We need a six-axis electric motion platform for simulator cabins and small rows of ride seats. Arcades and training centres want something low enough to step onto. Plan on 60 a year. It carries 500 kg, with the load's centre up to 100 mm off the middle and 500 mm above the deck. One motion at a time, I want ±70 mm of heave, ±90 mm of surge and sway, ±10° of roll and pitch and ±12° of yaw. Around mid stroke it should heave at 0.2 m/s or more, and give 0.4 g in heave and 0.3 g sideways with that load. If the power fails, it must hold the load where it is.

The deck needs at least 1.3 x 1.1 m, with its top no more than 500 mm off the floor when level at mid stroke. At rest the whole thing has to stand within 1.75 x 1.75 m, sockets included but not the plugs in them, and weigh under 500 kg without the load. It bolts to a flat indoor floor behind a fence, so IP20 will do. Sites give us a 400 V three-phase, 16 A IEC 60309 plug, and we've promised 4.85 kW at rated output. Poses come from a computer over USB. The emergency stop and the fence's gate switch must both cut the drives. A failed drive has to be replaceable from above, with the base still bolted to the floor.

We're a small steel fabrication and machining shop. We don't make moulds or dies, and we don't cut gears, so keep that in mind for whatever you choose.

---

**What the load asks of six legs**

The deck weighs an estimated 94 kg, so six legs carry 594 kg: 594 × 9.81 / 6 = 971 N upright each. With the payload 100 mm off centre, the worst leg gets 500 × 9.81 × 0.1 / (3 × 0.415) = 394 N more. Sideways cues and tilt come on top. The height limit decides the rest: drives, joints and deck must share 500 mm.

**Cranks instead of electric cylinders**

Six electric cylinders would just fit. A 150 mm stroke with some 250 mm for nut, bearing and joints makes a leg about 475 mm long at mid stroke, or 470 mm of platform when it leans 40°. But each motor and its cable would swing with its leg, and small cues would work the same few centimetres of screw.

I choose a rotary layout: a fixed drive turns a short crank, and a rod of fixed length carries the deck. Motors and cables stay still, and no cable rises to the deck.

The crank radius is 72 mm and the rod 310 mm between balls. A 60 mm crank would give only 134 mm of heave from dead centre to dead centre, and I need 140. At mid stroke the crank stands 31° above the horizontal. It works from -40° to 100°, short of a level deck's dead centres at -55° and 111°.

**Fitting six drives into 1.75 m**

In-line gearmotors pointing outward would start about 480 mm from the centre and be some 450 mm long, which makes 1.86 m across. Right-angle units lie along the sides of a hexagon instead. Their gear heads meet in pairs, and the base plate is 1,490 x 1,540 mm. The mains inlet brings the depth to 1,574 mm.

**Torque at the crank**

At mid stroke the rod leans 40°, so a centred load puts 971 / 0.77 = 1.26 kN in it. Its lever about the shaft is 71 mm, which asks 90 N m. With the load's centre at its limit this becomes 126 N m.

A 0.55 kW motor gives 3.8 N m at 1,380 rpm. Through a 50.9:1 helical-bevel gearbox at 95 percent that is 184 N m and 162°/s, with 295 N m for seconds. A worm gearbox at about 65 percent would give 3.8 × 50.9 × 0.65 = 126 N m, with nothing left for other poses.

For 0.4 g of heave, the load asks 126 × 1.4 = 176 N m. The rotor adds an estimated 2.3 kg m² at the crank, and 42 rad/s² of it takes 97 N m. The sum of 273 N m is only 22 under the peak, a thin margin that an estimated inertia can't settle.

Bevel gears run backward, so each motor has a 10 N m spring-applied brake, worth about 509 N m at the crank. A separately driven fan keeps the rated torque available at standstill.

**The overhung shaft and crank**

The rod acts 91.5 mm beyond the gearbox's hollow shaft. With the rod square to the crank, rated torque pushes with 184 / 0.072 = 2.6 kN, which bends the 35 mm output shaft at 56 MPa. Peak torque gives 89 MPa and the brake 154. Near the ends of travel the rod's lever falls to about 15 mm, so a deck that jams there could load the shaft several times harder. That case is to be tested at both ends of travel, with the rotors' momentum included. Peak torque would bend the shaft at 89 × 72 / 15 = 427 MPa, so the inverters limit their driving torque to 7 N m for each millimetre of that lever, which may cost some acceleration there. The motor then pushes the rod with 7 kN at most, against 295 / 0.072 = 4.1 kN at peak torque with the rod square to the crank, and bends the shaft at 89 × 7 / 4.1 = 152 MPa. Some mixed poses shorten the lever further, so the controller refuses any that bring it under 15 mm; no single motion loses travel by this. Only at creep speed, with the overtravel key held, may a crank go on to its limit switch, where the lever is some 10 mm. I use quenched and tempered 42CrMo4, and estimate that it bears about 220 MPa without end beside a keyway.

The crank is milled from C45. A 10 x 8 key carries the torque, at 184 / 0.0175 / (40 × 3) = 88 MPa on its flank. A slit tail with an M8 screw takes up the key's play, which would knock at each reversal. The crank pin is one piece of 42CrMo4, held by an M16 nut. Its 12 mm journal is weaker than the shaft: 7 kN acts 11 mm from its seat, and would bend it at 454 MPa if the clamped ball gave no support. How much the clamping takes has to be worked out, and a thicker pin with a larger rod end chosen if the rest would tire it.

**Joints that must tilt**

M12 rod ends with wide balls allow 32°. Conical seats beside the balls leave their heads room. Each upper ball sits in a fork with its bolt in double shear. A spacer slides through one lug, so the bolt clamps the ball without pulling a welded fork together.

**A deck that passes load straight down**

A plain 10 mm deck plate would weigh 1.44 × 1.25 × 0.01 × 7,850 = 141 kg. A welded frame of 40 x 40 x 4 tube under a 2 mm folded skin is lighter. The cabin bolts through the skin into six 10 mm joint plates on an 830 mm circle. Each M10 thread is 10 mm from the line above its ball, so little load has to cross the frame. Sideways motion still warps it, hence the 4 mm walls at the welds, whose fatigue life is still to be calculated.

**Making sixty a year**

Plates, lugs, brackets and covers are laser-cut, and folded where needed. Tubes are sawn and welded in a jig. Shafts, pins, spacers and rods are turned from bar. None of this needs a die of its own. The skin serves as the drill jig for its 40 rivets, so the holes match after welding. Gearmotors, rod ends, inverters, sensors and switches are bought.

**Control, stop and cables**

Six 0.75 kW inverters lie in a tray in the middle, with the controller beside them. A touchless sensor behind each output shaft reads 200° in 12 bits, or 0.05°. A cam on the same shaft works two limit switches, 4.5° beyond the working range.

The stop button and gate switch act through a two-channel safety relay on the inverters' torque-off inputs and the contactor. The brakes then fall in. Motor cables are clipped to the base, with their screens bonded at both ends. USB is isolated at its rim socket.

**Assembly and changing a drive**

The gearmotors drop over studs in the base plate. Output shafts go in from outside, followed by cranks, sensors and rods. The tray is wired on the bench and screwed down. The deck comes last, on six fork bolts.

To change a drive, the skirt is unfastened from the base, the deck comes off, the sensor bracket, crank and shaft are withdrawn, and the unit lifts off its studs. The base stays on its three M12 floor anchors.

**Check against the brief**

- Payload of 500 kg: to be tested. I estimate 177 N m at rest for any single motion with the centre at its limit, against 184 rated. The worst mixed pose asks about 191, which can't be held continuously on the motors. The controller must therefore set the brakes when such a pose lasts, and the time allowed before that is still open.
- Travel: met within the controller's 23° limit at the rod ends, with ±78 mm of heave, +125 and -108 mm of surge, ±108 mm of sway, ±10.8° of roll, ±12° of pitch and ±15° of yaw, one at a time.
- Heave speed: met, 2.83 rad/s × 0.0925 m = 0.26 m/s at mid stroke.
- Acceleration: to be tested. Estimates with the centre at its limit are 0.45 g in heave and 0.35 g sideways.
- Holding without power: met by calculation, 509 N m against 191.
- Deck: met, 1,440 x 1,250 mm, with its top at 452 mm.
- Footprint: met without the skirt, 1,490 x 1,574 mm against 1,750 each way. The skirt must stay inside that too.
- Mass: to be weighed. The pieces add up to some 450 kg, which the specification states, and the skirt comes on top. The first one must be weighed with it.
- Supply: the current is met at rated output, with 10.8 A against 16. The power isn't shown: drives, brakes and fans take 6 × 0.77 + 0.18 = 4.80 kW, which leaves 0.05 of the promised 4.85 for other losses, so it must be measured before release. With all drives at peak, 6 × 2.7 + 0.6 = 16.8 A flows for seconds, so the breaker needs a test.
- IP20, USB, stop and gate switch: the USB port, the safety relay and a socket for the stop button and gate switch are there. Button and switch stand at the fence and aren't part of the machine. The stop chain and enclosures are to be tested.
- Drive change from above: met, once the skirt is loose and the deck is off.
- Sixty a year without moulds, dies or gear cutting: met as to methods, since geared and moulded parts are bought. The machine hours for 360 cranks, shafts and pins a year need adding up.
- Rows of ride seats: missed. Riders on open seats can reach the cranks until a skirt shuts these off.

Besides the strength of the crank pins and the deck's welds, three weak spots remain. Some mixed poses could bind a rod end or bring the deck onto a drive, and no stop on a single crank can prevent that without costing travel. The controller and a second processor enforce those limits. The cranks have no guards, so the fence is essential. It doesn't protect riders on open seats, so a bellows skirt must close the gap between the deck's rim and the base. Its slack in every pose, its strength against a foot, its way round the main switch and sockets, and the drives' cooling air have to be worked out. The gearbox's supplier must also confirm the overhung load.

The model that follows doesn't have the skirt yet, and this holds up its release.

design.py (build123d, millimetres) builds the pieces and their assembly, and ends with product, the parts list, where each made piece names the folder of its shop programs. Its other words: bodies: what moves as one, the first standing still; joins: how the copies of a body hold; joints: a tree, each at 0 in the pose drawn; loops: pins that close a linkage; couples: gears, screws, belts and cables; followers: pushed along until they touch; order: each copy with the way it comes from, and how far; show: about six seconds of the product at work; carries: the load of its use; yearly: how many are made in a year; spec: the ratings, loads, sizes and flows of such a product; drives: what moves each axis; tools: tool points with their payload; harnesses: wires and cables with their ends, holds and runs, cut to length. Part 1 of 3:

FILE: design.py
"""Six-axis crank motion platform: six helical-bevel gearmotors on a steel plate carry a deck on cranks and push rods."""
import math
from functools import cache

from build123d import *


LEGS = range(1, 7)  # leg 1 lies at 30 degrees, and the others follow every 60
BOTH = (1, -1)
ON_FLOOR = (Align.CENTER, Align.CENTER, Align.MIN)
HANGING = (Align.CENTER, Align.CENTER, Align.MAX)
CLEARANCE = {2: 2.4, 3: 3.4, 4: 4.5, 6: 6.6, 8: 9, 10: 11}
PITCH = {2: 0.4, 3: 0.5, 4: 0.7, 5: 0.8, 6: 1, 8: 1.25, 10: 1.5, 12: 1.75, 16: 1.5, 17: 1, 20: 1.5}
CLINCH_HOLE = {3: 4.2, 4: 5.4, 6: 8.7}

# Base plate
BASE_L, BASE_W, BASE_T, BASE_R, BASE_RIM = 1490, 1540, 10, 100, 60
CORNER_WINDOW = [(BASE_L / 2 - BASE_RIM, 425, 6), (BASE_L / 2 - BASE_RIM, BASE_W / 2 - BASE_RIM, BASE_R - BASE_RIM),
                 (420, BASE_W / 2 - BASE_RIM, 6), (420, 665, 6), (475, 665, 6), (614, 425, 6)]  # x, y, radius
RING_APOTHEM, SPOKE_W, PAD_L, PAD_W, WINDOW_R = 455, 46, 410, 620, 6
FOOT_STUD_L = 30  # DIN 938 M10 studs, so that a gearmotor comes off from above
ANCHOR_R, ANCHOR_HOLE = 620, 14  # for an M12 floor anchor between each pair of gear heads

# A leg: u runs outward from the middle of the base, t along the motor toward its fan
GEAR_U, SHAFT_T, SHAFT_H = 594, -146, 112
SHAFT_Z = BASE_T + SHAFT_H
CRANK_R, ROD_L = 72, 310
CRANK_RANGE = (-40, 100)  # above the horizontal; the limit switches trip 4.5 further on, before the dead centres at -55 and 111
# Mixed poses are limited further: 23 degrees of tilt at any rod end, 10 toward a crank that stands below the horizontal, 25 mm under the deck,
# and 15 mm of lever from any rod to its shaft, save at creep speed under the overtravel key.
# Every rod then clears its crank by 4 mm, and every rod end has 9 degrees to spare. A second processor checks the same limits, one stopping distance ahead
UPPER_U, UPPER_T, UPPER_DROP = 415, -10, 54  # the upper ball, below the deck's top face
DECK_AT, DECK_TILT = (5, 4, 447.5), (-8.5, 7.6, 0.4)
NEUTRAL_Z, PAYLOAD = 452, 500  # the level deck at mid stroke, and its load in kg, whose centre lies within 100 of the middle and 500 above the deck

# Gearbox, about its output axis, with x toward the motor
END_X, FLANGE_X, GEAR_TOP, GEAR_W, BODY_W, ROOM_W = -71, 175, 73, 145, 116, 88
FOOT_H, FOOT_HOLES = 18, [(x, y) for x in (-35, 95) for y in (-60, 60)]
COVER_X, COVER_Z, COVER_W, COVER_H = -66, -22, 98, 164
BOSS_FACE, CAP_FACE, OIL_PLUGS = 72, 64, [(46, 50), (126, -76)]
TOP_PAD_X, TOP_PAD_Z, TOP_PAD_L, TOP_PAD_W = -4, GEAR_TOP - 3, 106, 56  # for the gearbox's rating plate
SHAFT_D, JOURNAL_D, SHOULDER = 35, 50, 75  # the size 47 hollow shaft, 35 H7 x 150
SHAFT_END, SHAFT_PLAY, SHAFT_LEAD, SHAFT_COLLAR_D, SHAFT_COLLAR_L = 129, 0.02, 1, 44, 5  # the output shaft, which is pushed through it
STUB_D, STUB_END = 20, 97  # second shaft end, for the sensor
STUB_KEY, STUB_KEY_L, STUB_KEY_SUNK, STUB_KEY_MID = 6, 14, 3.5, 88.5  # DIN 6885 A, in line with the crank's key
KEY_W, KEY_H, KEY_SUNK, KEYWAY_TOP = 10, 8, 5, 20.8  # DIN 6885 A
KEY_L, KEY_MID, GEAR_KEY_L, GEAR_KEY_MID = 50, 101.5, 90, -20  # in the crank and in the hollow shaft
WHEEL_KEY, WHEEL_KEYWAY_TOP = (14, 6, 32, 21, 25), 27.1  # width, height, length, floor, middle
LAY_X, LAY_Z, LAY_D, MOTOR_Z = 28, -62, 17, -7  # the pinion shaft and the motor's axis
FIRST_STAGE, BEVEL_STAGE, LAST_STAGE = (1, 27, 83), (2, 11, 39), (2, 12, 56)  # module, pinion, wheel: 50.9 to 1
HELIX, SHIFT, FIRST_X, LAST_MID = 15, 0.4, 121, 21
BIG_BEARING, SMALL_BEARING = (JOURNAL_D, 80, 16), (LAY_D, 40, 12)  # 6010 and 6203
BEVEL_BEARINGS_X, MOTOR_BEARINGS_X, MOTOR_SEAL_X = (71, 96), (163, 310), 155
LIP_SPREAD, RIM_SQUEEZE = 0.9, 0.15

# Motor, frame 71
FLANGE_D, FRAME_X, FRAME_L, STATOR_D, STATOR_L, ROTOR_D = 160, 190, 124, 104, 72, 60
SHIELD_X = FRAME_X + FRAME_L
CORE_X = FRAME_X + FRAME_L / 2
BRAKE_X, BRAKE_HUB_L = SHIELD_X + 8, 13
FAN_X, FAN_D, FAN_H, FAN_MOTOR_D, FAN_SPINDLE = 357, 92, 16, 30, 4
COWL_X, COWL_L, COWL_W, COWL_R = 308, 72, 134, 46
COWL_BAND, COWL_BEAD, GRILLE_W, GRILLE_R, GRILLE_HUB, GRILLE_EYE = 15, 0.8, 84, 20, 27, 8
BOX_X, BOX_L, BOX_H, BOX_SEAT, BOX_DEPTH, LID_T = 266, 114, 112, 64, 36, 14
NAMEPLATE_X, NAMEPLATE_SEAT = 254, 69
PLUG_OUT, PLUG_DROP, PLUG_REACH = 18, 27, 34  # the angled motor plug under the terminal box

# Crank and rod
CRANK_W, CRANK_T, CRANK_TAIL = 54, 20, 36
HUB_D, HUB_L, HUB_FILLET = 50, 37.5, 1
CRANK_LIP_D, CRANK_LIP_T = 30, 3  # under the end washer, 0.5 clear of the shaft's end
CRANK_SEAT = SHOULDER + HUB_L
CRANK_FACE = CRANK_SEAT + CRANK_T
SLIT_W, CLAMP_X, CLAMP_D, CLAMP_L, EDGE_BREAK = 2, -26, 8, 50, 0.5
SAW_D, SLIT_END, CROSS_SLIT_Z = 80, -13, -2  # the slits keep the saw's arc
END_SCREW_D, END_SCREW_L, END_SCREW_HEAD = 10, 25, 22.4  # ISO 10642
WASHER_D, WASHER_T, WASHER_BORE, WASHER_BEVEL = 35, 4, CLEARANCE[END_SCREW_D], 2.5
SPIGOT_D, SPIGOT_L = CRANK_LIP_D - 0.5, CRANK_LIP_T  # behind the end washer, inside the crank's lip
END_TAP_L, END_DRILL_L, CENTRE_D = 22, 27, 13  # the shaft's tapped centre hole
PIN_D, BALL_D, BALL_W = 12, 27, 22
PIN_REACH, COLLAR_D, COLLAR_L, PIN_PLAY = 34, 32, 8, 0.02  # the crank pin holds the ball's centre this far off the crank
PIN_FLATS, PIN_LAND = 27, 1.5  # an ISO 272 hexagon on the collar, over a round seat
SHANK_D, SHANK_FIT, SHANK_L, SHANK_RELIEF = 16, 14, 43, 13.7
PIN_SCREW_D, PIN_TAP_L, PIN_DRILL_L, PIN_FILLET = 8, 14, 16, 0.4
PIN_SEAT, PIN_TIP = PIN_REACH - BALL_W / 2, PIN_REACH + BALL_W / 2 - 0.3
EYE_D, EYE_W, EYE_REACH, EYE_THREAD = 35, 10, 52, 24
SPACER_L, SPACER_D, SPACER_NECK, SPACER_LAND, SPACER_BORE = 16, 24, 15, 3, 12.2
BALL_STACK = BALL_W / 2 + SPACER_L
LOWER_U = GEAR_U - CRANK_FACE - PIN_REACH
ROD_D, ROD_BODY, ROD_CHAMFER, STUD_L, RELIEF_D, RELIEF_W = 20, 182, 1.2, 32, 9.4, 4

# Deck, about the middle of its top face
DECK_L, DECK_W, DECK_H, SKIN_T = 1440, 1250, 52, 2
TUBE, TUBE_WALL, TUBE_R = 40, 4, 8  # EN 10219
SKIN_GAP = 1.5  # two gaps take up 1 from the welding jig, 1 out of square, 0.5 from the folds and the coats
DECK_FRAME_L, DECK_FRAME_W = (size - 2 * (SKIN_T + SKIN_GAP) for size in (DECK_L, DECK_W))
TUBE_Z = -SKIN_T - TUBE / 2
CROSS_L, VENT_D = DECK_FRAME_W - 2 * TUBE, 5
CROSS_PITCH = UPPER_U * math.cos(math.radians(30)) / 2  # each fork hangs between two cross tubes
RIVET_D, RIVET_HOLE = 4.8, 5  # the welded frame is drilled through the skin's holes
PAYLOAD_TAP, PAYLOAD_HOLE = 10, 13  # the cabin is bolted through the skin into the six joint plates, on a circle of 830
SIDE_RIVETS, END_RIVETS = (-675, *range(-580, 581, 145), 675), (-580, *range(-450, 451, 150), 580)
PLATE_L, PLATE_W, PLATE_T = CROSS_PITCH - TUBE, 110, 10  # joint plates, right under the skin
PLATE_DROP = SKIN_T + PLATE_T
LUG_T, LUG_W, LUG_R, TAB_W, TAB_H, TAB_PLAY, LUG_HOLE = 8, 56, 18, 20, 7, 0.6, 12.2
GUIDE_HOLE, SLIDER_D, SLIDER_L, SLIDER_LAND = 20, 19.8, SPACER_L + LUG_T + 1, LUG_T + 4

# Sensor box, outward from the gearbox's middle plane
HOOD_W, HOOD_H, HOOD_DEPTH, HOOD_FACE, HOOD_OFFSET, HOOD_GAP, THIN = 100, 160, 66, 148, -8, 0.5, 1.5
HOOD_TAB_W, HOOD_TAB_L, HOOD_TAB_AT, HOOD_SCREW, NOTCH_W, NOTCH_H = 26, 22, 26, 63, 24, 16
BRACKET_AT, BRACKET_T, BRACKET_W, BRACKET_H, BRACKET_FOOT = 112, 3, 72, 134, 32
BRACKET_SCREWS, BRACKET_HOLE = [(22, y) for y in (-24, 24)], 7
GROMMET_Z, GROMMET_HOLE, TIE_Z, TIE_SLOT, TIE_SPAN = 72, 12, 38, (3.5, 7), 11
SENSOR_D, SENSOR_L, SENSOR_PILOT, PILOT_PLAY, SENSOR_EARS = 28, 20, 22, 0.3, 38
MAGNET_D, MAGNET_T, MAGNET_SHANK, MAGNET_SHANK_L = 11, 3, 6, 12  # it turns 1.5 off the sensor's face
CAM_AT, CAM_L, CAM_D, LOBE_R, LOBE_T, LOBE_HALF = 82, 28.5, 32, 21, 5, 55
CAM_BORE_L = STUB_END - CAM_AT
CAM_TURN, CAM_KEYWAY_TOP, CAM_KEYWAY_R = 90 - sum(CRANK_RANGE) / 2, 14.5, 2  # from the lobe to either keyway
CAM_SCREWS = [(5, 7, STUB_D / 2, 6), (4, 20, 2.5, 12)]  # thread, place along the cam, radius of the tip, length
SWITCH_ANGLE, SWITCH_AT, SWITCH_T, SWITCH_HOLES, ROLLER_OFFSET = 40, 34, 6.4, 9.5, 7
LEVER_PIVOT, LEVER_W, LEVER_SWING, ROLLER_R = (-7.5, 8), 3.2, 19, 2.4
ROLLER_Y = SWITCH_AT - CAM_D / 2 - 0.5 - ROLLER_R  # at rest, 0.5 off the cam's hub

# Electronics
MAT_L, MAT_W, MAT_T, MAT_R = 400, 606, 2, 6  # the bright plate under the tray
MAT_SCREWS = [(i * x, j * y) for x, y in ((156, 282), (186, 282), (186, 252)) for i in BOTH for j in BOTH]
TRAY_L, TRAY_W, TRAY_H, TRAY_LIFT = 324, 530, 66, 10
TRAY_Z = BASE_T + MAT_T + TRAY_LIFT
TRAY_FLOOR = TRAY_Z + THIN
TRAY_SCREWS = [(-146, -212), (-146, 212), (118, -222), (118, 222), (135, 0), (-63, 0)]
DRIVE_X, DRIVE_L, DRIVE_W, DRIVE_H, DRIVE_PITCH, DRIVE_EARS = 26, 136, 64, 160, 65, 148
DRIVE_Y = {k: DRIVE_PITCH * slot for k, slot in {1: 0.5, 2: 2.5, 3: 1.5, 4: -1.5, 5: -2.5, 6: -0.5}.items()}
MAINS_H, STO_H, BRAKE_FEED_H, TERMINAL_Y, DATA_X, DATA_H = 100, 78, 62, 12, -56, 10  # on an inverter
POWER_SOCKET_H, MOTOR_CABLE_H, SIGNAL_SOCKET_H = 11.5, 19, 26
MAINS_PITCH, STO_PITCH, BRAKE_PITCH, POWER_PITCH = 7.5, 3.5, 5, 7.62
POWER_PLUG_H, POWER_PLUG_IN, POWER_PLUG_OUT = 15, 8, 10
BRAKE_SUPPLY_L, BRAKE_SUPPLY_W, BRAKE_SUPPLY_T, BRAKE_SUPPLY_Y, BRAKE_SUPPLY_Z = 160, 62, 31, -4, 84  # on the tray's wall, over the board
BRAKE_SUPPLY_TAPS, BRAKE_SUPPLY_TAP_L = [(side * 60, y) for side in BOTH for y in (-24, -6)], 6
BRAKE_SUPPLY_BLOCKS = {"mains": (-66, 16, 3, MAINS_PITCH), "out": (-66, -16, 2, BRAKE_PITCH),
                       "earth": (-52, 10, 1, MAINS_PITCH), "zero": (-52, -14, 1, BRAKE_PITCH)}  # x, y, poles, pitch
DRIVE_STEP, DIAL_AT, DIAL_R, KEYPAD_X, KEYPAD_L, KEYPAD_W, KEYPAD_H = 150, (8, -10), 8, 30, 68, 44, 22
BOOT_L, BOOT_SLOPE = 26, 40
BOARD_X, BOARD_L, BOARD_W, BOARD_T, STANDOFF_H = -117, 84, 196, 1.6, 12
BOARD_HOLES = [(x, y) for x in (-37, 37) for y in (-93, 93)] + [(-19, -7), (37, 0)]
PORT_W, PORT_H, PORT_Z = 182, 17, 41.5  # opening for the board's sockets
RAIL_X, RAIL_Y, RAIL_L, RAIL_H, RAIL_SCREWS = -107, 152, 100, 7.5, 76
MODULES = {"Safety relay": (114.5, 22.5), "Power supply": (135.5, 17.5), "Contactor": (178, 45)}  # y, width
MODULE_SHOULDER, MODULE_H, MODULE_ROW = 44, 60, 33
FEED_X, FEED_Z, STOP_X, STOP_Z = -74, 66, -146, 72  # glands in the tray's rear wall
EARTH_PLACES, EARTH_SCREW, RING_T = [(-5, FEED_Z), (25, FEED_Z), (-30, 42)], (60, 285, BASE_T + MAT_T), 0.8  # feed, inverters, base plate
SMALL_GLAND, BIG_GLAND, GLAND_PLAY, GLAND_THREAD_L = 16, 20, 0.2, 8
GLANDS = {1: ((TRAY_L / 2, DRIVE_Y[1], TRAY_FLOOR + MOTOR_CABLE_H), (1, 0, 0)), 2: ((-120, TRAY_W / 2, 62), (0, 1, 0)),
          3: ((-TRAY_L / 2, 240, 40), (-1, 0, 0))}  # place and way out; legs 6, 5 and 4 mirror these
GUARD_T, GUARD_HOLE = 2, 5  # the two covers over the mains wiring
LID_X, LID_Z, LID_L, LID_FRONT, LID_SLANT = -101.5, 144, 125, -150, 234  # the front skirt slants back from the last inverter
LID_RIM, LID_FLOOR = LID_Z - TRAY_Z - TRAY_H, LID_Z - TRAY_FLOOR
LID_EDGES = {0: (LID_L / 2, 0), 90: (0, TRAY_W / 2), 180: (-LID_L / 2, 79.5), LID_SLANT: (0, LID_FRONT)}  # way out, and a point on the outer face
LID_SKIRTS = {0: (226, 58, LID_FLOOR - 11), 90: (0, 115, LID_RIM), 180: (0, 362, LID_RIM + 2), LID_SLANT: (-1.5, 140, LID_FLOOR - 9)}  # middle, width, depth
LID_SCREW_SPAN, LID_SCREW_DROP = 338, LID_RIM + 9
LID_TABS = [*((180, end * LID_SCREW_SPAN / 2, 24, LID_SCREW_DROP + 9) for end in BOTH),
            (LID_SLANT, 0, 80, LID_FLOOR), (0, 229, 22, LID_FLOOR - 2)]  # side, middle, width, depth
LID_VENTS, LID_VENT_PITCH, LID_VENT, LID_VENT_DROP = 29, 12, (30, 5), 26
LID_PORT_X, LID_PORT_Y, LID_PORT_D, LID_SLOT = -96, 50, 14, 6  # for the data cables
STRIP_X, STRIP_W, STRIP_L, STRIP_H, STRIP_R = 127, 62, 372, 35, 4
STRIP_LEG_X, STRIP_LEG_W, STRIP_FOOT, STRIP_SCREW = -8, 22, 20, 12
MAINS_CABLE, MOTOR_CABLE, SENSOR_CABLE, DATA_CABLE, CLIP_REACH, CLIP_T = 10.6, 8.2, 5, 4.4, 13, 2
RING_CLIP_U, SENSOR_LANE_U, SENSOR_LANE_T, OUTER_CLIPS_T = 485, 673, 85, (-28, 40)
TRAY_CLIPS = {1: [], 2: [(-30, 208, 0)], 3: [(-30, 253, 180)]}  # x, y, heading
MAT_CLIPS = {1: [(184, 80, 180), (-182, 135, 180)], 2: [(-53, 286, 270), (-182, 165, 180)], 3: []}  # x, y, heading

# Main switch and sockets at the rear rim, outside the deck's sweep
RIM_Y = BASE_W / 2 - 4
BREAKER_X, BREAKER_W, BREAKER_DEPTH, BREAKER_H, BREAKER_FEET, BREAKER_FOOT_T = 3, 124, 68, 90, 138, 3
HANDLE_X, INLET_X, INLET_D, INLET_L, OUTLET_X, OUTLET_Z, OUTLET_L = -34, 27, 62, 38, -25, 20, 24
PANEL_X, PANEL_W, PANEL_H, PANEL_FOOT, PANEL_T, PANEL_SCREWS = -195, 100, 46, 32, 3, [(22, y) for y in (-40, 40)]
SOCKET_SPAN, SOCKET_H, ISOLATOR_D, ISOLATOR_L = 44, 26, 17, 36
MAINS_CLIP_AT = (-40, RING_CLIP_U, BASE_T)
STOP_CLIPS_AT = [(PANEL_X + SOCKET_SPAN / 2, y, BASE_T) for y in (SENSOR_LANE_U, RING_CLIP_U)]
USB_CLIPS_AT = [*((PANEL_X - SOCKET_SPAN / 2, y, BASE_T) for y in (SENSOR_LANE_U, RING_CLIP_U)), (-194, 205, BASE_T + MAT_T)]


# ---------------------------------------------------------------- places

def sin(degrees):
    return math.sin(math.radians(degrees))


def cos(degrees):
    return math.cos(math.radians(degrees))


def polar(radius, degrees):
    return radius * cos(degrees), radius * sin(degrees)


def facing(origin, z_dir, x_dir):
    return Plane(origin, x_dir=x_dir, z_dir=z_dir).location


def point(place, x=0, y=0, z=0):
    return (place * Pos(x, y, z)).position


def way(place, x=0, y=0, z=0):
    return (point(place, x, y, z) - place.position).normalized()


FLIP = Rot(180, 0, 0)
DECK = Pos(DECK_AT) * Rot(*DECK_TILT)


def hand(k):
    """+1 where the motor points anticlockwise round the base, -1 where it points clockwise."""
    return -1 if k % 2 else 1


def leg(k, u, t, z):
    """A place on leg k, with x outward and z up."""
    return Rot(0, 0, 60 * k - 30) * Pos(u, hand(k) * t, z)


def gearbox(k):
    return leg(k, GEAR_U, SHAFT_T, SHAFT_Z) * Rot(0, 0, 90 * hand(k))


def across(k, x=0, z=0):
    """On a cross shaft of gearbox k: z toward the crank, x toward the end cover."""
    return gearbox(k) * facing((x, 0, z), (0, hand(k), 0), (-1, 0, 0))


def along(k, x, z=MOTOR_Z):
    """On a lengthwise shaft of gearmotor k: z toward the fan, x outward."""
    return gearbox(k) * facing((x, 0, z), (1, 0, 0), (0, -hand(k), 0))


def upper_ball(k, deck=DECK):
    """The upper joint, with z inward along its bolt and y up."""
    return deck * leg(k, UPPER_U, UPPER_T, -UPPER_DROP) * facing((0, 0, 0), (-1, 0, 0), (0, -1, 0))


def crank_angle(k, deck=DECK):
    """The crank's angle above the horizontal at which its rod reaches the deck."""
    reach = (gearbox(k).inverse() * upper_ball(k, deck)).position - (0, hand(k) * (GEAR_U - LOWER_U), 0)
    elbow = math.acos((reach.length ** 2 + CRANK_R ** 2 - ROD_L ** 2) / (2 * CRANK_R * math.hypot(reach.X, reach.Z)))
    return math.degrees(math.atan2(reach.Z, -reach.X) - elbow)


@cache
def train(k):
    """Output shaft, pinion shaft, bevel shaft and rotor, each turned so that its teeth mesh."""
    def meshed(angle, toward, stage):
        return toward + 180 + 180 / stage[1] - (angle - toward) * stage[2] / stage[1]

    output_angle = hand(k) * crank_angle(k)
    lay = meshed(output_angle, math.degrees(math.atan2(hand(k) * LAY_Z, -LAY_X)), LAST_STAGE)
    bevel = (180 + (lay - 180) * BEVEL_STAGE[2]) / BEVEL_STAGE[1]
    rotor = meshed(bevel, -90 * hand(k), FIRST_STAGE)
    return {"output": across(k) * Rot(0, 0, output_angle), "pinion": across(k, LAY_X, LAY_Z) * Rot(0, 0, lay),
            "bevel": along(k, LAY_X, LAY_Z) * Rot(0, 0, bevel), "rotor": along(k, 0) * Rot(0, 0, rotor)}


def output(k):
    return train(k)["output"]


def lower_ball(k):
    return output(k) * Pos(CRANK_R, 0, GEAR_U - LOWER_U)


def rod(k):
    """At the lower ball, with z up the rod and x through its eyes."""
    low, high = lower_ball(k), upper_ball(k)
    up = (high.position - low.position).normalized()
    eye = way(low, z=1) + way(high, z=1)
    return facing(low.position, up, eye - up * eye.dot(up))


def rod_ends(k):
    return rod(k), rod(k) * Pos(0, 0, ROD_L) * FLIP


def joint_plate(k):
    ball = upper_ball(k, Location()).position
    if k in (2, 5):
        return DECK * Pos(0, ball.Y, PLATE_T / 2 - PLATE_DROP)
    return DECK * Pos(ball.X - UPPER_T / 2, ball.Y, PLATE_T / 2 - PLATE_DROP) * (FLIP if k in (3, 6) else Location())


def terminal_box(k):
    """On the motor's side, with z outward and y up."""
    return leg(k, GEAR_U + BOX_SEAT, SHAFT_T + BOX_X, SHAFT_Z + MOTOR_Z) * Plane.YZ.location


def motor_plug(k):
    """Under the terminal box, with z down and x inward."""
    return terminal_box(k) * facing((0, -BOX_H / 2, PLUG_OUT), (0, -1, 0), (0, 0, -1))


def hood(k):
    return leg(k, GEAR_U + HOOD_FACE, SHAFT_T + HOOD_OFFSET, BASE_T)


def bracket(k):
    return leg(k, GEAR_U + BRACKET_AT, SHAFT_T, BASE_T)


def sensor(k):
    return bracket(k) * Pos(BRACKET_T, 0, SHAFT_H) * Plane.YZ.location


def cam(k):
    """The lobe points straight up at the middle of the crank's range."""
    return output(k) * Rot(0, 0, hand(k) * CAM_TURN) * FLIP * Pos(0, 0, CAM_AT)


def switch(side):
    """A limit switch on its bracket, between its screws, with y toward the cam and x toward its roller."""
    return (Pos(-SWITCH_T / 2, 0, SHAFT_H) * Plane.YZ.location * Rot(0, 0 if side > 0 else 180, 0)
            * Rot(0, 0, SWITCH_ANGLE) * Pos(-ROLLER_OFFSET, -SWITCH_AT))


def lever(lift):
    """A switch's lever, pressed in by that angle."""
    return Pos(*LEVER_PIVOT) * Rot(0, 0, -lift) * Pos(*LEVER_PIVOT).inverse()


@cache
def lever_lift(n):
    """How far its cam presses lever n in, to a tenth of a degree."""
    outline = cam((n - 1) % len(LEGS) + 1) * Pos(0, 0, BRACKET_AT - SWITCH_T / 2 - CAM_AT) * cam_outline()
    return next(tenth / 10 for tenth in range(10 * LEVER_SWING)
                if outline.distance_to(point(SWITCHES[n - 1] * lever(tenth / 10), ROLLER_OFFSET, ROLLER_Y)) >= ROLLER_R)


def inverter(k):
    return Pos(DRIVE_X, DRIVE_Y[k], TRAY_FLOOR)


def data_plug(k):
    return inverter(k) * Pos(DATA_X, 0, DRIVE_H)


def power_plug(k):
    return inverter(k) * POWER_SOCKET


def module(name):
    return Pos(RAIL_X, MODULES[name][0], TRAY_FLOOR + RAIL_H)


def lid_edge(side):
    """On the mains cover's top, over the outer face of a skirt, with x outward."""
    return Pos(*LID_EDGES[side]) * Rot(0, 0, side)


def twin(k):
    """The leg behind the middle that leg k mirrors, and the sign of its y."""
    return (k, 1) if k <= 3 else (7 - k, -1)


def gland(k):
    j, sign = twin(k)
    (x, y, z), (dx, dy, _) = GLANDS[j]
    return facing((x, sign * y, z), (dx, sign * dy, 0), (-sign * dy, dx, 0))


def motor_clips(k):
    """Clips lie with x along their cable and the screw toward +y."""
    j, sign = twin(k)
    on_ring = leg(k, RING_CLIP_U, SHAFT_T + BOX_X, BASE_T) * Rot(0, 0, 90 - 90 * hand(k))
    return [on_ring, *(Pos(x, sign * y, TRAY_FLOOR) * Rot(0, 0, heading if sign > 0 else 180 - heading) for x, y, heading in TRAY_CLIPS[j])]


def sensor_holds(k):
    """From the sensor to the board."""
    j, sign = twin(k)
    return [*(leg(k, SENSOR_LANE_U, t, BASE_T) * Rot(0, 0, -90) for t in OUTER_CLIPS_T),
            leg(k, RING_CLIP_U, SENSOR_LANE_T, BASE_T) * Rot(0, 0, 90 + 90 * hand(k)),
            *(Pos(x, sign * y, BASE_T + MAT_T) * Rot(0, 0, heading if sign > 0 else 180 - heading) for x, y, heading in MAT_CLIPS[j])]


def sensor_clips(k):
    return sensor_holds(k)[:-1]


def screen_clamp(k):
    return sensor_holds(k)[-1]


CLAMP = facing((CLAMP_X, CRANK_W / 2, CRANK_T / 2), (0, 1, 0), (1, 0, 0))
BOOT = Pos(-14, 0, DATA_H) * Rot(0, -90 - BOOT_SLOPE, 0) * Pos(0, 0, BOOT_L)
BOARD = Pos(BOARD_X, 0, TRAY_Z + STANDOFF_H)
LID = Pos(LID_X, 0, LID_Z)
KEYPAD_SOCKET = Pos(KEYPAD_X, 0, DRIVE_STEP)
POWER_SOCKET = facing((DRIVE_L / 2, 0, POWER_SOCKET_H), (1, 0, 0), (0, 0, 1))
BRAKE_SUPPLY = Pos(THIN - TRAY_L / 2, BRAKE_SUPPLY_Y, BRAKE_SUPPLY_Z) * Plane.YZ.location
BRAKE_SUPPLY_BOLTS = [BRAKE_SUPPLY * Pos(x, y, -THIN) * FLIP for x, y in BRAKE_SUPPLY_TAPS]
BREAKER = Pos(BREAKER_X, RIM_Y, BASE_T)
PANEL = Pos(PANEL_X, RIM_Y, BASE_T) * Rot(0, 0, -90)
STOP_SOCKET, USB_SOCKET = (PANEL * facing((0, side * SOCKET_SPAN / 2, SOCKET_H), (-1, 0, 0), (0, -1, 0)) for side in BOTH)
FEED_GLAND, STOP_GLAND, *EARTH_HOLES = (facing((x, TRAY_W / 2, z), (0, 1, 0), (1, 0, 0)) for x, z in [(FEED_X, FEED_Z), (STOP_X, STOP_Z), *EARTH_PLACES])
EARTH_STUDS = [place * FLIP for place in EARTH_HOLES[:2]] + [EARTH_HOLES[2] * Pos(0, 0, -THIN)]
BALLS = [ball(k) for ball in (lower_ball, upper_ball) for k in LEGS]
EYES = [rod_ends(k)[end] for end in (0, 1) for k in LEGS]
FEET = [gearbox(k) * Pos(x, y, -SHAFT_Z) for x, y in FOOT_HOLES for k in LEGS]
SWITCHES = [bracket(k) * switch(side) for side in BOTH for k in LEGS]
SWITCH_SCREWS = [point(switch(side), end * SWITCH_HOLES / 2) for side in BOTH for end in BOTH]
BRACKET_TAPS = [(3, side * SENSOR_EARS / 2, SHAFT_H) for side in BOTH] + [(2, p.Y, p.Z) for p in SWITCH_SCREWS]  # thread, y, z
MOTOR_CLIPS = [place for k in LEGS for place in motor_clips(k)]
MAINS_CLIP, *RIM_CLIPS = (Pos(at) * Rot(0, 0, -90) for at in [MAINS_CLIP_AT, *USB_CLIPS_AT])
RIM_CLIPS += [Pos(at) * Rot(0, 0, 90) for at in STOP_CLIPS_AT]
SENSOR_CLIPS = [place for k in LEGS for place in sensor_clips(k)] + RIM_CLIPS
CLIP_SCREWS = [point(place, 0, CLIP_REACH, CLIP_T) for place in [*MOTOR_CLIPS, *SENSOR_CLIPS, *map(screen_clamp, LEGS), MAINS_CLIP]]
RIM_BOLTS = [*(point(BREAKER, side * BREAKER_FEET / 2, -BREAKER_DEPTH / 2, BREAKER_FOOT_T) for side in BOTH), *(point(PANEL, x, y, PANEL_T) for x, y in PANEL_SCREWS)]
BRACKET_BOLTS = [point(bracket(k), x, y, BRACKET_T) for x, y in BRACKET_SCREWS for k in LEGS]
HOOD_BOLTS = [point(hood(k), -HOOD_TAB_AT, side * HOOD_SCREW, THIN) for side in BOTH for k in LEGS]
BASE_TAPS = [(p.X, p.Y) for p in CLIP_SCREWS + BRACKET_BOLTS + RIM_BOLTS + HOOD_BOLTS if p.Z < TRAY_Z] + MAT_SCREWS + TRAY_SCREWS + [EARTH_SCREW[:2]]
MAT_HOLES = [(x, y) for x, y in BASE_TAPS if abs(x) < MAT_L / 2 and abs(y) < MAT_W / 2]
DRIVE_BOLTS = [(DRIVE_X + side * DRIVE_EARS / 2, DRIVE_Y[k] + side * 24) for side in BOTH for k in LEGS]
STRIP_BOLTS = [(STRIP_X + STRIP_LEG_X, side * (STRIP_L / 2 + STRIP_SCREW)) for side in BOTH]
LID_BOLTS = [facing(point(LID * lid_edge(180), -GUARD_T, end * LID_SCREW_SPAN / 2, -LID_SCREW_DROP), (-1, 0, 0), (0, -1, 0)) for end in BOTH]
RAIL_BOLTS = [(RAIL_X, RAIL_Y + side * RAIL_SCREWS / 2) for side in BOTH]
TRAY_CLIP_BOLTS = [(p.X, p.Y) for p in CLIP_SCREWS if p.Z > TRAY_Z]
TRAY_FLOOR_HOLES = [(CLEARANCE[6], TRAY_SCREWS), (CLINCH_HOLE[4], DRIVE_BOLTS + RAIL_BOLTS + STRIP_BOLTS), (CLINCH_HOLE[6], TRAY_CLIP_BOLTS),
                    (CLINCH_HOLE[3], [(BOARD_X + x, y) for x, y in BOARD_HOLES])]
TRAY_WALL_HOLES = [*((SMALL_GLAND + GLAND_PLAY, place) for place in [*map(gland, LEGS), STOP_GLAND]), (BIG_GLAND + GLAND_PLAY, FEED_GLAND),
                   *((5, place) for place in EARTH_HOLES), *((CLINCH_HOLE[4], place) for place in LID_BOLTS), *((CLEARANCE[4], place) for place in BRAKE_SUPPLY_BOLTS)]
SLANT_TAP = (0, UPPER_T * cos(30))
RIVETS = [DECK * Rot(0, 0, turn) * facing((reach / 2, y, TUBE_Z), (1, 0, 0), (0, 1, 0))
          for turn, reach, row in ((0, DECK_L, END_RIVETS), (90, DECK_W, SIDE_RIVETS), (180, DECK_L, END_RIVETS), (270, DECK_W, SIDE_RIVETS)) for y in row]


# ---------------------------------------------------------------- shared features

def rounded_outline(corners):
    """A face through corners (x, y, radius)."""
    with BuildSketch() as outline:
        Polygon(*[(x, y) for x, y, _ in corners], align=None)
        for x, y, radius in corners:
            if radius:
                fillet(outline.vertices().sort_by_distance((x, y, 0))[0], radius)
    return outline.sketch


def turned(*profile):
    """A solid of revolution about z through points (radius, z)."""
    with BuildPart() as part:
        with BuildSketch(Plane.XZ):
            Polygon(*profile, align=None)
        revolve(axis=Axis.Z)
    return part.part


def ring(bore, outside, start, end):
    return turned((bore / 2, start), (outside / 2, start), (outside / 2, end), (bore / 2, end))


def hexagon(flats, start, end):
    with BuildPart() as part:
        with BuildSketch(Plane.XY.offset(start)):
            RegularPolygon(flats / 2, 6, major_radius=False)
        extrude(amount=end - start)
    return part.part


def flange(root, out, up, width, height, t, closed=True):
    """A square bend of inner radius t with its wall. root: the middle of the bend's start, on the outer face.
    A closed wall runs on past the bend's ends, to leave a gap of 0.3 at a box's corners."""
    with BuildPart() as part:
        section = Plane(root, x_dir=out, z_dir=Vector(out).cross(Vector(up)))
        with BuildSketch(section):
            with Locations((0, 2 * t)):
                Circle(2 * t)
                Circle(t, mode=Mode.SUBTRACT)
            Rectangle(2 * t, 2 * t, align=Align.MIN, mode=Mode.INTERSECT)
        extrude(amount=width / 2, both=True)
        with BuildSketch(section):
            with Locations((t, 2 * t)):
                Rectangle(t, height - 2 * t, align=Align.MIN)
        extrude(amount=wall_width(width, t, closed) / 2, both=True)
    return part.part


def wall_width(width, t, closed=True):
    return width + 2 * (t - 0.2) * closed


def pan(length, width, height, t):
    """A sheet with four edges folded up."""
    with BuildPart() as part:
        Box(length - 4 * t, width - 4 * t, t, align=ON_FLOOR)
        for side in BOTH:
            add(flange((side * (length / 2 - 2 * t), 0, 0), (side, 0, 0), (0, 0, 1), width - 4 * t, height, t))
            add(flange((0, side * (width / 2 - 2 * t), 0), (0, side, 0), (0, 0, 1), length - 4 * t, height, t))
    return part.part


# ---------------------------------------------------------------- made pieces

def base_outline():
    with BuildSketch() as inner_windows:
        RegularPolygon(RING_APOTHEM, 6, major_radius=False)
        Rectangle(PAD_L, PAD_W, mode=Mode.SUBTRACT)
        for angle in (0, 60, 120):
            Rectangle(BASE_L, SPOKE_W, rotation=angle, mode=Mode.SUBTRACT)
    corner = rounded_outline(CORNER_WINDOW)
    corners = [corner, corner.mirror(Plane.YZ)]
    with BuildSketch() as outline:
        RectangleRounded(BASE_L, BASE_W, BASE_R)
        for window in inner_windows.faces():
            add(window.fillet_2d(WINDOW_R, window.vertices()), mode=Mode.SUBTRACT)
        with PolarLocations(0, 2):
            add(corners, mode=Mode.SUBTRACT)
        with PolarLocations(ANCHOR_R, 3, 60):
            Circle(ANCHOR_HOLE / 2, mode=Mode.SUBTRACT)
    return outline.sketch


def make_base_plate():
    with BuildPart() as part:
        extrude(base_outline(), BASE_T)
        with Locations(*BASE_TAPS):
            Cylinder(3, BASE_T, align=ON_FLOOR, mode=Mode.SUBTRACT)  # M6
        with Locations(*FEET):
            Cylinder(5, BASE_T, align=ON_FLOOR, mode=Mode.SUBTRACT)  # M10
    return part.part


def make_output_shaft():
    """Quenched and tempered bar, with z = 0 in the middle of the gearbox. It runs through hollow shaft and crank without a step, and the end screw
    draws both against its collar. The rod acts 91.5 beyond the hollow shaft, which gives 56 MPa of bending at rated torque, 89 at peak and 154
    under the brake; beside a keyway the steel bears about 220 without end"""
    seat, stub, back = (SHAFT_D - SHAFT_PLAY) / 2, (STUB_D - SHAFT_PLAY) / 2, -SHOULDER - SHAFT_COLLAR_L
    with BuildPart() as part:
        with BuildSketch(Plane.XZ) as profile:
            Polygon((0, -STUB_END), (stub - SHAFT_LEAD, -STUB_END), (stub, SHAFT_LEAD - STUB_END), (stub, back), (SHAFT_COLLAR_D / 2, back),
                    (SHAFT_COLLAR_D / 2, -SHOULDER), (seat, -SHOULDER), (seat, SHAFT_END - SHAFT_LEAD), (seat - SHAFT_LEAD, SHAFT_END), (0, SHAFT_END), align=None)
            fillet([profile.vertices().sort_by_distance(root)[0] for root in ((stub, back, 0), (seat, -SHOULDER, 0))], PIN_FILLET)
            chamfer(profile.vertices().group_by(Axis.X)[-1], EDGE_BREAK)
        revolve(axis=Axis.Z)
        with Locations((0, 0, SHAFT_END)):
            CounterSinkHole((END_SCREW_D - PITCH[END_SCREW_D]) / 2, CENTRE_D / 2, END_DRILL_L, 60)
            Hole(END_SCREW_D / 2, END_TAP_L)  # M10
        add([make_shaft_key(), make_gearbox_key(), make_cam_key()], mode=Mode.SUBTRACT)
    return part.part


def crank_outline():
    with BuildSketch() as outline:
        add(rounded_outline([(-CRANK_TAIL, -CRANK_W / 2, 2), (CRANK_R, -CRANK_W / 2, 0), (CRANK_R, CRANK_W / 2, 0), (-CRANK_TAIL, CRANK_W / 2, 2)]))
        with Locations((CRANK_R, 0)):
            Circle(CRANK_W / 2)
    return outline.sketch


def make_crank():
    """Bore 35 H7 with a DIN 6885 keyway over the whole key, whose flank bears 88 MPa at rated torque, 140 at peak and 242 under the brake.
    The hub has the section of the gearbox's hollow shaft. A cross slit frees the tail from it, so that the screw across the tail can take up the key's play."""
    with BuildPart() as part:
        extrude(crank_outline(), CRANK_T)
        Cylinder(HUB_D / 2, HUB_L, align=HANGING)
        Hole(CRANK_LIP_D / 2)
        with Locations((0, 0, CRANK_T - CRANK_LIP_T)):
            Cylinder(SHAFT_D / 2, HUB_L + CRANK_T, align=HANGING, mode=Mode.SUBTRACT)
        with Locations((CRANK_R, 0)):
            Hole(SHANK_D / 2)
        ends = part.faces().sort_by(Axis.Z)
        chamfer(ends[0].edges() + ends[-1].edges(), EDGE_BREAK)
        fillet(part.faces().filter_by(Plane.XY).sort_by(Axis.Z)[1].inner_wires().sort_by(SortBy.LENGTH)[-1].edges(), HUB_FILLET)
        with Locations((KEYWAY_TOP / 2, 0, -HUB_L)):
            Box(KEYWAY_TOP, KEY_W, HUB_L + CRANK_T, align=ON_FLOOR, mode=Mode.SUBTRACT)
        with Locations((SLIT_END - SAW_D / 2, 0, CRANK_T / 2)):
            Cylinder(SAW_D / 2, SLIT_W, rotation=(90, 0, 0), mode=Mode.SUBTRACT)
        with Locations((-SAW_D / 2, 0, CROSS_SLIT_Z)):
            Cylinder(SAW_D / 2, SLIT_W, align=HANGING, mode=Mode.SUBTRACT)
        with Locations(CLAMP):
            Cylinder(CLEARANCE[CLAMP_D] / 2, CRANK_W / 2, align=HANGING, mode=Mode.SUBTRACT)
            Cylinder(CLAMP_D / 2, CRANK_W, align=HANGING, mode=Mode.SUBTRACT)  # M8
    return part.part


def make_end_washer():
    """Draws the crank against the hollow shaft's end. Bevel and countersink leave the rod room to pass, and the spigot backs the screw's whole head."""
    with BuildPart() as part:
        Cylinder(WASHER_D / 2, WASHER_T, align=ON_FLOOR)
        chamfer(part.edges().group_by(Axis.Z)[-1], WASHER_BEVEL)
        Cylinder(SPIGOT_D / 2, SPIGOT_L, align=HANGING)
        chamfer(part.edges().group_by(Axis.Z)[0], EDGE_BREAK)
        with Locations((0, 0, WASHER_T)):
            CounterSinkHole(WASHER_BORE / 2, END_SCREW_HEAD / 2, counter_sink_angle=90)
    return part.part


def make_crank_pin():
    """One piece of quenched and tempered bar, with z = 0 on the crank's face. The shank fits a 16 H7 hole and takes the shear;
    its M16 x 1.5 nut gives 65 kN, which holds the collar down to 330 N m against 240 under the brake. A spanner holds the pin by the collar's hexagon."""
    shank, relief, journal = (SHANK_D - PIN_PLAY) / 2, SHANK_RELIEF / 2, (PIN_D - PIN_PLAY) / 2
    with BuildPart() as part:
        with BuildSketch(Plane.XZ) as profile:
            Polygon((0, -SHANK_L), (SHANK_D / 2 - ROD_CHAMFER, -SHANK_L), (SHANK_D / 2, ROD_CHAMFER - SHANK_L), (SHANK_D / 2, -SHANK_FIT - RELIEF_W),
                    (relief, -SHANK_FIT - RELIEF_W), (relief, -SHANK_FIT), (shank, -SHANK_FIT), (shank, 0), (COLLAR_D / 2, 0), (COLLAR_D / 2, COLLAR_L),
                    (SPACER_NECK / 2, PIN_SEAT), (journal, PIN_SEAT), (journal, PIN_TIP - EDGE_BREAK), (journal - EDGE_BREAK, PIN_TIP), (0, PIN_TIP), align=None)
            fillet([profile.vertices().sort_by_distance(root)[0] for root in ((shank, 0, 0), (journal, PIN_SEAT, 0))], PIN_FILLET)
        revolve(axis=Axis.Z)
        with BuildSketch(Plane.XY.offset(PIN_LAND)):
            Circle(COLLAR_D)
            RegularPolygon(PIN_FLATS / 2, 6, major_radius=False, mode=Mode.SUBTRACT)
        extrude(amount=PIN_SEAT, mode=Mode.SUBTRACT)
        with Locations((0, 0, PIN_TIP)):
            Hole(PIN_SCREW_D / 2, PIN_TAP_L)  # M8
            Hole((PIN_SCREW_D - PITCH[PIN_SCREW_D]) / 2, PIN_DRILL_L)
    return part.part


def spacer(d, land, length):
    """Clamps a ball, and leaves the rod end room to tilt. It is hardened, as its neck bears the bolt's 30 kN."""
    with BuildPart() as part:
        add(turned((SPACER_BORE / 2, 0), (d / 2, 0), (d / 2, land), (SPACER_NECK / 2, length), (SPACER_BORE / 2, length)))
        chamfer(part.edges().group_by(Axis.Z)[0], EDGE_BREAK)
    return part.part


def make_cone_spacer():
    return spacer(SPACER_D, SPACER_LAND, SPACER_L)


def make_sliding_spacer():
    """Slides through the guide lug, so that the bolt clamps the ball in a fork that is 1 mm too wide or narrow."""
    return spacer(SLIDER_D, SLIDER_LAND, SLIDER_L)


def make_push_rod():
    """An M12 stud at each end, with a DIN 76 relief whose corners are drawn square"""
    shoulder, tip = ROD_BODY / 2, ROD_BODY / 2 + STUD_L
    half = [(ROD_D / 2, shoulder - ROD_CHAMFER), (ROD_D / 2 - ROD_CHAMFER, shoulder), (RELIEF_D / 2, shoulder), (RELIEF_D / 2, shoulder + RELIEF_W),
            (PIN_D / 2, shoulder + RELIEF_W), (PIN_D / 2, tip - ROD_CHAMFER), (PIN_D / 2 - ROD_CHAMFER, tip), (0, tip)]
    with BuildPart() as part:
        with BuildSketch(Plane.XZ):
            Polygon(*[(r, -z) for r, z in reversed(half)], *half, align=None)
        revolve(axis=Axis.Z)
    return part.part


def payload_holes():
    with BuildSketch() as holes:
        with PolarLocations(UPPER_U, len(LEGS), 30):
            Circle(PAYLOAD_HOLE / 2)
    return holes.sketch


def make_deck_skin():
    with BuildPart() as part:
        add(pan(DECK_L, DECK_W, DECK_H, SKIN_T), rotation=(180, 0, 0))
        for plane, row in ((Plane.YZ, END_RIVETS), (Plane.XZ, SIDE_RIVETS)):
            with BuildSketch(plane):
                with Locations(*[(at, TUBE_Z) for at in row]):
                    Circle(RIVET_HOLE / 2)
            extrude(amount=DECK_L, both=True, mode=Mode.SUBTRACT)
        extrude(payload_holes(), -SKIN_T, mode=Mode.SUBTRACT)
    return part.part


def square_tube(length):
    with BuildPart() as part:
        with BuildSketch(Plane.YZ):
            RectangleRounded(TUBE, TUBE, TUBE_R)
            offset(amount=-TUBE_WALL, mode=Mode.SUBTRACT)
        extrude(amount=length / 2, both=True)
    return part.part


def rim_tube(length, rivets):
    """Mitred at both ends, with rivet holes in its outer wall, at +y."""
    with BuildPart() as part:
        add(square_tube(length))
        with BuildSketch():
            Trapezoid(length, TUBE, 45, rotation=180)
        extrude(amount=TUBE, both=True, mode=Mode.INTERSECT)
        with BuildSketch(Plane.XZ):
            with Locations(*[(x, 0) for x in rivets]):
                Circle(RIVET_HOLE / 2)
        extrude(amount=-TUBE, mode=Mode.SUBTRACT)
    return part.part


def make_side_tube():
    return rim_tube(DECK_FRAME_L, SIDE_RIVETS)


def make_end_tube():
    return rim_tube(DECK_FRAME_W, END_RIVETS)


def make_cross_tube():
    with BuildPart() as part:
        add(square_tube(CROSS_L))
        Cylinder(VENT_D / 2, TUBE, align=HANGING, mode=Mode.SUBTRACT)  # lets the air out in welding
    return part.part


def joint_plate_outline(angle, ball_x):
    """Two slots locate the lugs of one fork, whose bolt lies at that angle."""
    with BuildSketch() as outline:
        Rectangle(PLATE_L, PLATE_W)
        with Locations((ball_x, 0)):
            with PolarLocations(BALL_STACK + LUG_T / 2, 2, angle):
                Rectangle(LUG_T + TAB_PLAY, TAB_W + TAB_PLAY, mode=Mode.SUBTRACT)
    return outline.sketch


def tapped_plate(outline, tap_at):
    with BuildPart() as part:
        extrude(outline, PLATE_T / 2, both=True)
        with Locations(tap_at):
            Hole(PAYLOAD_TAP / 2)  # M10
    return part.part


def slant_plate_outline():
    return joint_plate_outline(30, UPPER_T / 2)


def square_plate_outline():
    return joint_plate_outline(90, -UPPER_T)


def make_slant_joint_plate():
    return tapped_plate(slant_plate_outline(), SLANT_TAP)


def make_square_joint_plate():
    return tapped_plate(square_plate_outline(), (0, 0))


def lug(hole):
    top = UPPER_DROP - PLATE_DROP
    tangent = math.degrees(math.atan2(top, LUG_W / 2) - math.acos(LUG_R / math.hypot(top, LUG_W / 2)))
    with BuildPart() as part:
        with BuildSketch():
            with BuildLine():
                Polyline(polar(LUG_R, tangent), (LUG_W / 2, top), (-LUG_W / 2, top), polar(LUG_R, 180 - tangent))
                ThreePointArc(polar(LUG_R, 180 - tangent), (0, -LUG_R), polar(LUG_R, tangent))
            make_face()
            with Locations((0, top)):
                Rectangle(TAB_W, 2 * TAB_H)
            Circle(hole / 2, mode=Mode.SUBTRACT)
        extrude(amount=LUG_T / 2, both=True)
    return part.part


def make_joint_lug():
    return lug(LUG_HOLE)


def make_guide_lug():
    return lug(GUIDE_HOLE)

def make_sensor_cover():
    """Open toward the gearbox. Its front lies at x = 0 and its feet on z = 0."""
    bend = 2 * THIN
    with BuildPart() as part:
        with Locations((-THIN / 2, 0, HOOD_GAP)):
            Box(THIN, HOOD_W - 2 * bend, HOOD_H - bend - HOOD_GAP, align=ON_FLOOR)
        add(flange((0, 0, HOOD_H - bend), (0, 0, 1), (-1, 0, 0), HOOD_W - 2 * bend, HOOD_DEPTH, THIN))
        for side in BOTH:
            add(flange((0, side * (HOOD_W / 2 - bend), HOOD_H / 2), (0, side, 0), (-1, 0, 0), HOOD_H - 2 * bend, HOOD_DEPTH, THIN, closed=False))
            with Locations((-(HOOD_DEPTH + bend) / 2, side * (HOOD_W - THIN) / 2, HOOD_H - bend)):
                Box(HOOD_DEPTH - bend, THIN, wall_width(0, THIN))  # closes the corner under the top
            add(flange((-HOOD_TAB_AT, side * (HOOD_W / 2 - THIN), bend), (0, 0, -1), (0, side, 0), HOOD_TAB_W, HOOD_TAB_L + THIN, THIN, closed=False))
            with Locations((-HOOD_TAB_AT, side * HOOD_SCREW)):
                Cylinder(CLEARANCE[6] / 2, THIN, align=ON_FLOOR, mode=Mode.SUBTRACT)
        with Locations((NOTCH_W / 2 - HOOD_DEPTH, 0)):
            Box(NOTCH_W, HOOD_W, NOTCH_H, align=ON_FLOOR, mode=Mode.SUBTRACT)  # the cable's way out, for either hand
    return part.part


def bracket_openings():
    """In the upright, with y up from the foot."""
    with BuildSketch() as openings:
        with Locations((0, SHAFT_H)):
            Circle((SENSOR_PILOT + PILOT_PLAY) / 2)
        with Locations((0, GROMMET_Z)):
            Circle(GROMMET_HOLE / 2)
        with Locations(*[(side * TIE_SPAN / 2, TIE_Z) for side in BOTH]):
            RectangleRounded(*TIE_SLOT, 1.5)
    return openings.sketch


def angle_bracket(width, height, foot, t, screws):
    """The upright's outer face lies at x = 0, and the foot points to +x."""
    bend = 2 * t
    with BuildPart() as part:
        with Locations(((foot + bend) / 2, 0)):
            Box(foot - bend, width, t, align=ON_FLOOR)
        add(flange((bend, 0, 0), (-1, 0, 0), (0, 0, 1), width, height, t, closed=False))
        fillet(part.edges().filter_by(Axis.X).group_by(Axis.Z)[-1] + part.edges().filter_by(Axis.Z).group_by(Axis.X)[-1], t)
        with Locations(*screws):
            Cylinder(BRACKET_HOLE / 2, t, align=ON_FLOOR, mode=Mode.SUBTRACT)
    return part.part


def panel_openings():
    with BuildSketch() as openings:
        for side, d in zip(BOTH, (SMALL_GLAND, BIG_GLAND)):
            with Locations((side * SOCKET_SPAN / 2, SOCKET_H)):
                Circle((d + GLAND_PLAY) / 2)
    return openings.sketch


def make_socket_panel():
    """Holds the stop socket and the USB socket at the rim"""
    with BuildPart() as part:
        add(angle_bracket(PANEL_W, PANEL_H, PANEL_FOOT, PANEL_T, PANEL_SCREWS))
        extrude(Plane.YZ * panel_openings(), PANEL_T, mode=Mode.SUBTRACT)
    return part.part


def make_sensor_bracket():
    with BuildPart() as part:
        add(angle_bracket(BRACKET_W, BRACKET_H, BRACKET_FOOT, BRACKET_T, BRACKET_SCREWS))
        extrude(Plane.YZ * bracket_openings(), BRACKET_T, mode=Mode.SUBTRACT)
        with BuildSketch(Plane.YZ):
            for d, y, z in BRACKET_TAPS:
                with Locations((y, z)):
                    Circle(d / 2)
        extrude(amount=BRACKET_T, mode=Mode.SUBTRACT)
    return part.part


def cam_outline():
    foot = LOBE_HALF + math.degrees(math.acos(CAM_D / 2 / LOBE_R))
    with BuildSketch() as outline:
        with BuildLine():
            CenterArc((0, 0), LOBE_R, -LOBE_HALF, 2 * LOBE_HALF)
            CenterArc((0, 0), CAM_D / 2, foot, 360 - 2 * foot)
            for side in BOTH:
                Line(polar(LOBE_R, side * LOBE_HALF), polar(CAM_D / 2, side * foot))
        make_face()
    return outline.sketch


def cam_keyways():
    """One for the left-hand drives and one for the right-hand ones."""
    with BuildSketch() as keyways:
        with Locations(*[Rot(0, 0, side * CAM_TURN) for side in BOTH]):
            RectangleRounded(CAM_KEYWAY_TOP, STUB_KEY, CAM_KEYWAY_R, align=(Align.MIN, Align.CENTER))
    return keyways.sketch


def make_limit_cam():
    """Keyed on the rear shaft end and pushed home against it, it carries the sensor's magnet.
    Its lobe presses a switch in by 4.5 mm, and trips it between each end of the range and the dead centre."""
    with BuildPart() as part:
        Cylinder(CAM_D / 2, CAM_L - LOBE_T, align=ON_FLOOR)
        extrude(Pos(0, 0, CAM_L - LOBE_T) * cam_outline(), LOBE_T, dir=(0, 0, 1))
        Cylinder(STUB_D / 2, CAM_BORE_L, align=ON_FLOOR, mode=Mode.SUBTRACT)
        chamfer(part.edges().group_by(Axis.Z)[0], EDGE_BREAK)
        extrude(cam_keyways(), CAM_BORE_L, mode=Mode.SUBTRACT)
        with Locations((0, 0, CAM_L)):
            CounterSinkHole(MAGNET_SHANK / 2, MAGNET_SHANK / 2 + EDGE_BREAK, CAM_L, 90)
        for d, z, _, _ in CAM_SCREWS:
            with Locations(Pos(0, 0, z) * Plane.YZ.location):
                Cylinder(d / 2, CAM_D / 2, align=ON_FLOOR, mode=Mode.SUBTRACT)
    return part.part


def make_tray_plate():
    with BuildPart() as part:
        with BuildSketch():
            RectangleRounded(MAT_L, MAT_W, MAT_R)
            with Locations(*MAT_HOLES):
                Circle(CLEARANCE[6] / 2, mode=Mode.SUBTRACT)
        extrude(amount=MAT_T)
    return part.part


def make_electronics_tray():
    with BuildPart() as part:
        add(pan(TRAY_L, TRAY_W, TRAY_H, THIN))
        for d, places in TRAY_FLOOR_HOLES:
            with Locations(*places):
                Cylinder(d / 2, THIN, align=ON_FLOOR, mode=Mode.SUBTRACT)
        for d, place in TRAY_WALL_HOLES:
            with Locations(Pos(0, 0, -TRAY_Z) * place):
                Cylinder(d / 2, THIN, align=HANGING, mode=Mode.SUBTRACT)
        with BuildSketch(Plane.YZ.offset(-TRAY_L / 2)):
            with Locations((0, PORT_Z - TRAY_Z)):
                RectangleRounded(PORT_W, PORT_H, 2)
        extrude(amount=THIN, mode=Mode.SUBTRACT)
    return part.part


def mains_cover_top():
    """The data cables slip through the slots into two grommets."""
    with BuildSketch() as top:
        Rectangle(LID_L - 4 * GUARD_T, TRAY_W - 4 * GUARD_T)
        with Locations(lid_edge(LID_SLANT) * Pos(-2 * GUARD_T, 0)):
            Rectangle(TRAY_W, TRAY_W, align=(Align.MIN, Align.CENTER), mode=Mode.SUBTRACT)
        with Locations(*[(LID_PORT_X - LID_X, side * LID_PORT_Y) for side in BOTH]):
            Circle(LID_PORT_D / 2, mode=Mode.SUBTRACT)
            Rectangle(LID_L, LID_SLOT, align=(Align.MIN, Align.CENTER), mode=Mode.SUBTRACT)
    return top.sketch


def mains_cover_openings():
    """Air inlets for the inverters and two screw holes, with x down the long skirt."""
    with BuildSketch() as openings:
        with Locations((LID_VENT_DROP, 0)):
            with GridLocations(0, LID_VENT_PITCH, 1, LID_VENTS):
                SlotOverall(*LID_VENT)
        with Locations(*[(LID_SCREW_DROP, end * LID_SCREW_SPAN / 2) for end in BOTH]):
            Circle(GUARD_HOLE / 2)
    return openings.sketch


def make_mains_cover():
    """Shuts in the board, the mains wiring and all its terminal blocks; a tab closes the gap between the two motor cables.
    It stands on the tray's rim and floor, and two screws bond it to the tray"""
    with BuildPart() as part:
        extrude(mains_cover_top(), -GUARD_T)
        for side, (middle, width, depth) in LID_SKIRTS.items():
            add(flange(point(lid_edge(side), -2 * GUARD_T, middle), (*polar(1, side), 0), (0, 0, -1), width, depth, GUARD_T, closed=False))
        for side, middle, width, depth in LID_TABS:
            with Locations(lid_edge(side) * Pos(-GUARD_T / 2, middle, -depth)):
                Box(GUARD_T, width, depth - LID_SKIRTS[side][2], align=ON_FLOOR)
        extrude(Plane(point(lid_edge(180)), x_dir=(0, 0, -1), z_dir=(1, 0, 0)) * mains_cover_openings(), GUARD_T, mode=Mode.SUBTRACT)
    return part.part


def make_plug_cover():
    """A bridge over the six motor plugs, below the tray's rim"""
    bend = 2 * GUARD_T
    with BuildPart() as part:
        Box(STRIP_W, STRIP_L - 2 * bend, GUARD_T, align=HANGING)
        fillet(part.edges().filter_by(Axis.Z), STRIP_R)
        for side in BOTH:
            add(flange((STRIP_LEG_X, side * (STRIP_L / 2 - bend), 0), (0, side, 0), (0, 0, -1), STRIP_LEG_W, STRIP_H - bend, GUARD_T, closed=False))
            add(flange((STRIP_LEG_X, side * (STRIP_L / 2 - GUARD_T), bend - STRIP_H), (0, 0, -1), (0, side, 0), STRIP_LEG_W, STRIP_FOOT + GUARD_T, GUARD_T, closed=False))
            with Locations((STRIP_LEG_X, side * (STRIP_L / 2 + STRIP_SCREW), -STRIP_H)):
                Cylinder(GUARD_HOLE / 2, GUARD_T, align=ON_FLOOR, mode=Mode.SUBTRACT)
    return part.part


def make_controller_board():
    with BuildPart() as part:
        with BuildSketch():
            Rectangle(BOARD_L, BOARD_W)
            with Locations(*BOARD_HOLES):
                Circle(1.6, mode=Mode.SUBTRACT)
        extrude(amount=BOARD_T)
    return part.part


# ---------------------------------------------------------------- the gearmotor, bought as one unit

def flank(m, teeth, shift):
    """Radius and half angle of an involute tooth at its root, pitch circle and tip."""
    pitch = m * teeth / 2

    def involute(radius):
        pressure = math.acos(min(1, pitch * cos(20) / radius))
        return math.tan(pressure) - pressure

    half = (math.pi / 2 + 2 * shift * sin(20) / cos(20) - 0.05) / teeth + involute(pitch)
    return [(r, math.degrees(half - involute(r))) for r in (pitch + m * (shift - 1.25), pitch, pitch + m * (shift + 1))]


def helical_gear(stage, wheel, middle, width):
    m, teeth, sign = stage[0], stage[1 + wheel], -1 if wheel else 1
    side = flank(m, teeth, sign * SHIFT)
    tooth = [(r, -angle) for r, angle in side] + side[::-1]
    twist = sign * math.degrees(width * sin(HELIX) / cos(HELIX) / (m * teeth))
    ends = [Wire.make_polygon([(*polar(r, angle + 360 * n / teeth + end * twist), middle + end * width / 2) for n in range(teeth) for r, angle in tooth]) for end in (-1, 1)]
    flanks = [Face.make_surface_from_curves(a, b) for a, b in zip(*(wire.edges() for wire in ends))]
    return Solid(Shell([*map(Face, ends), *flanks])).fix()
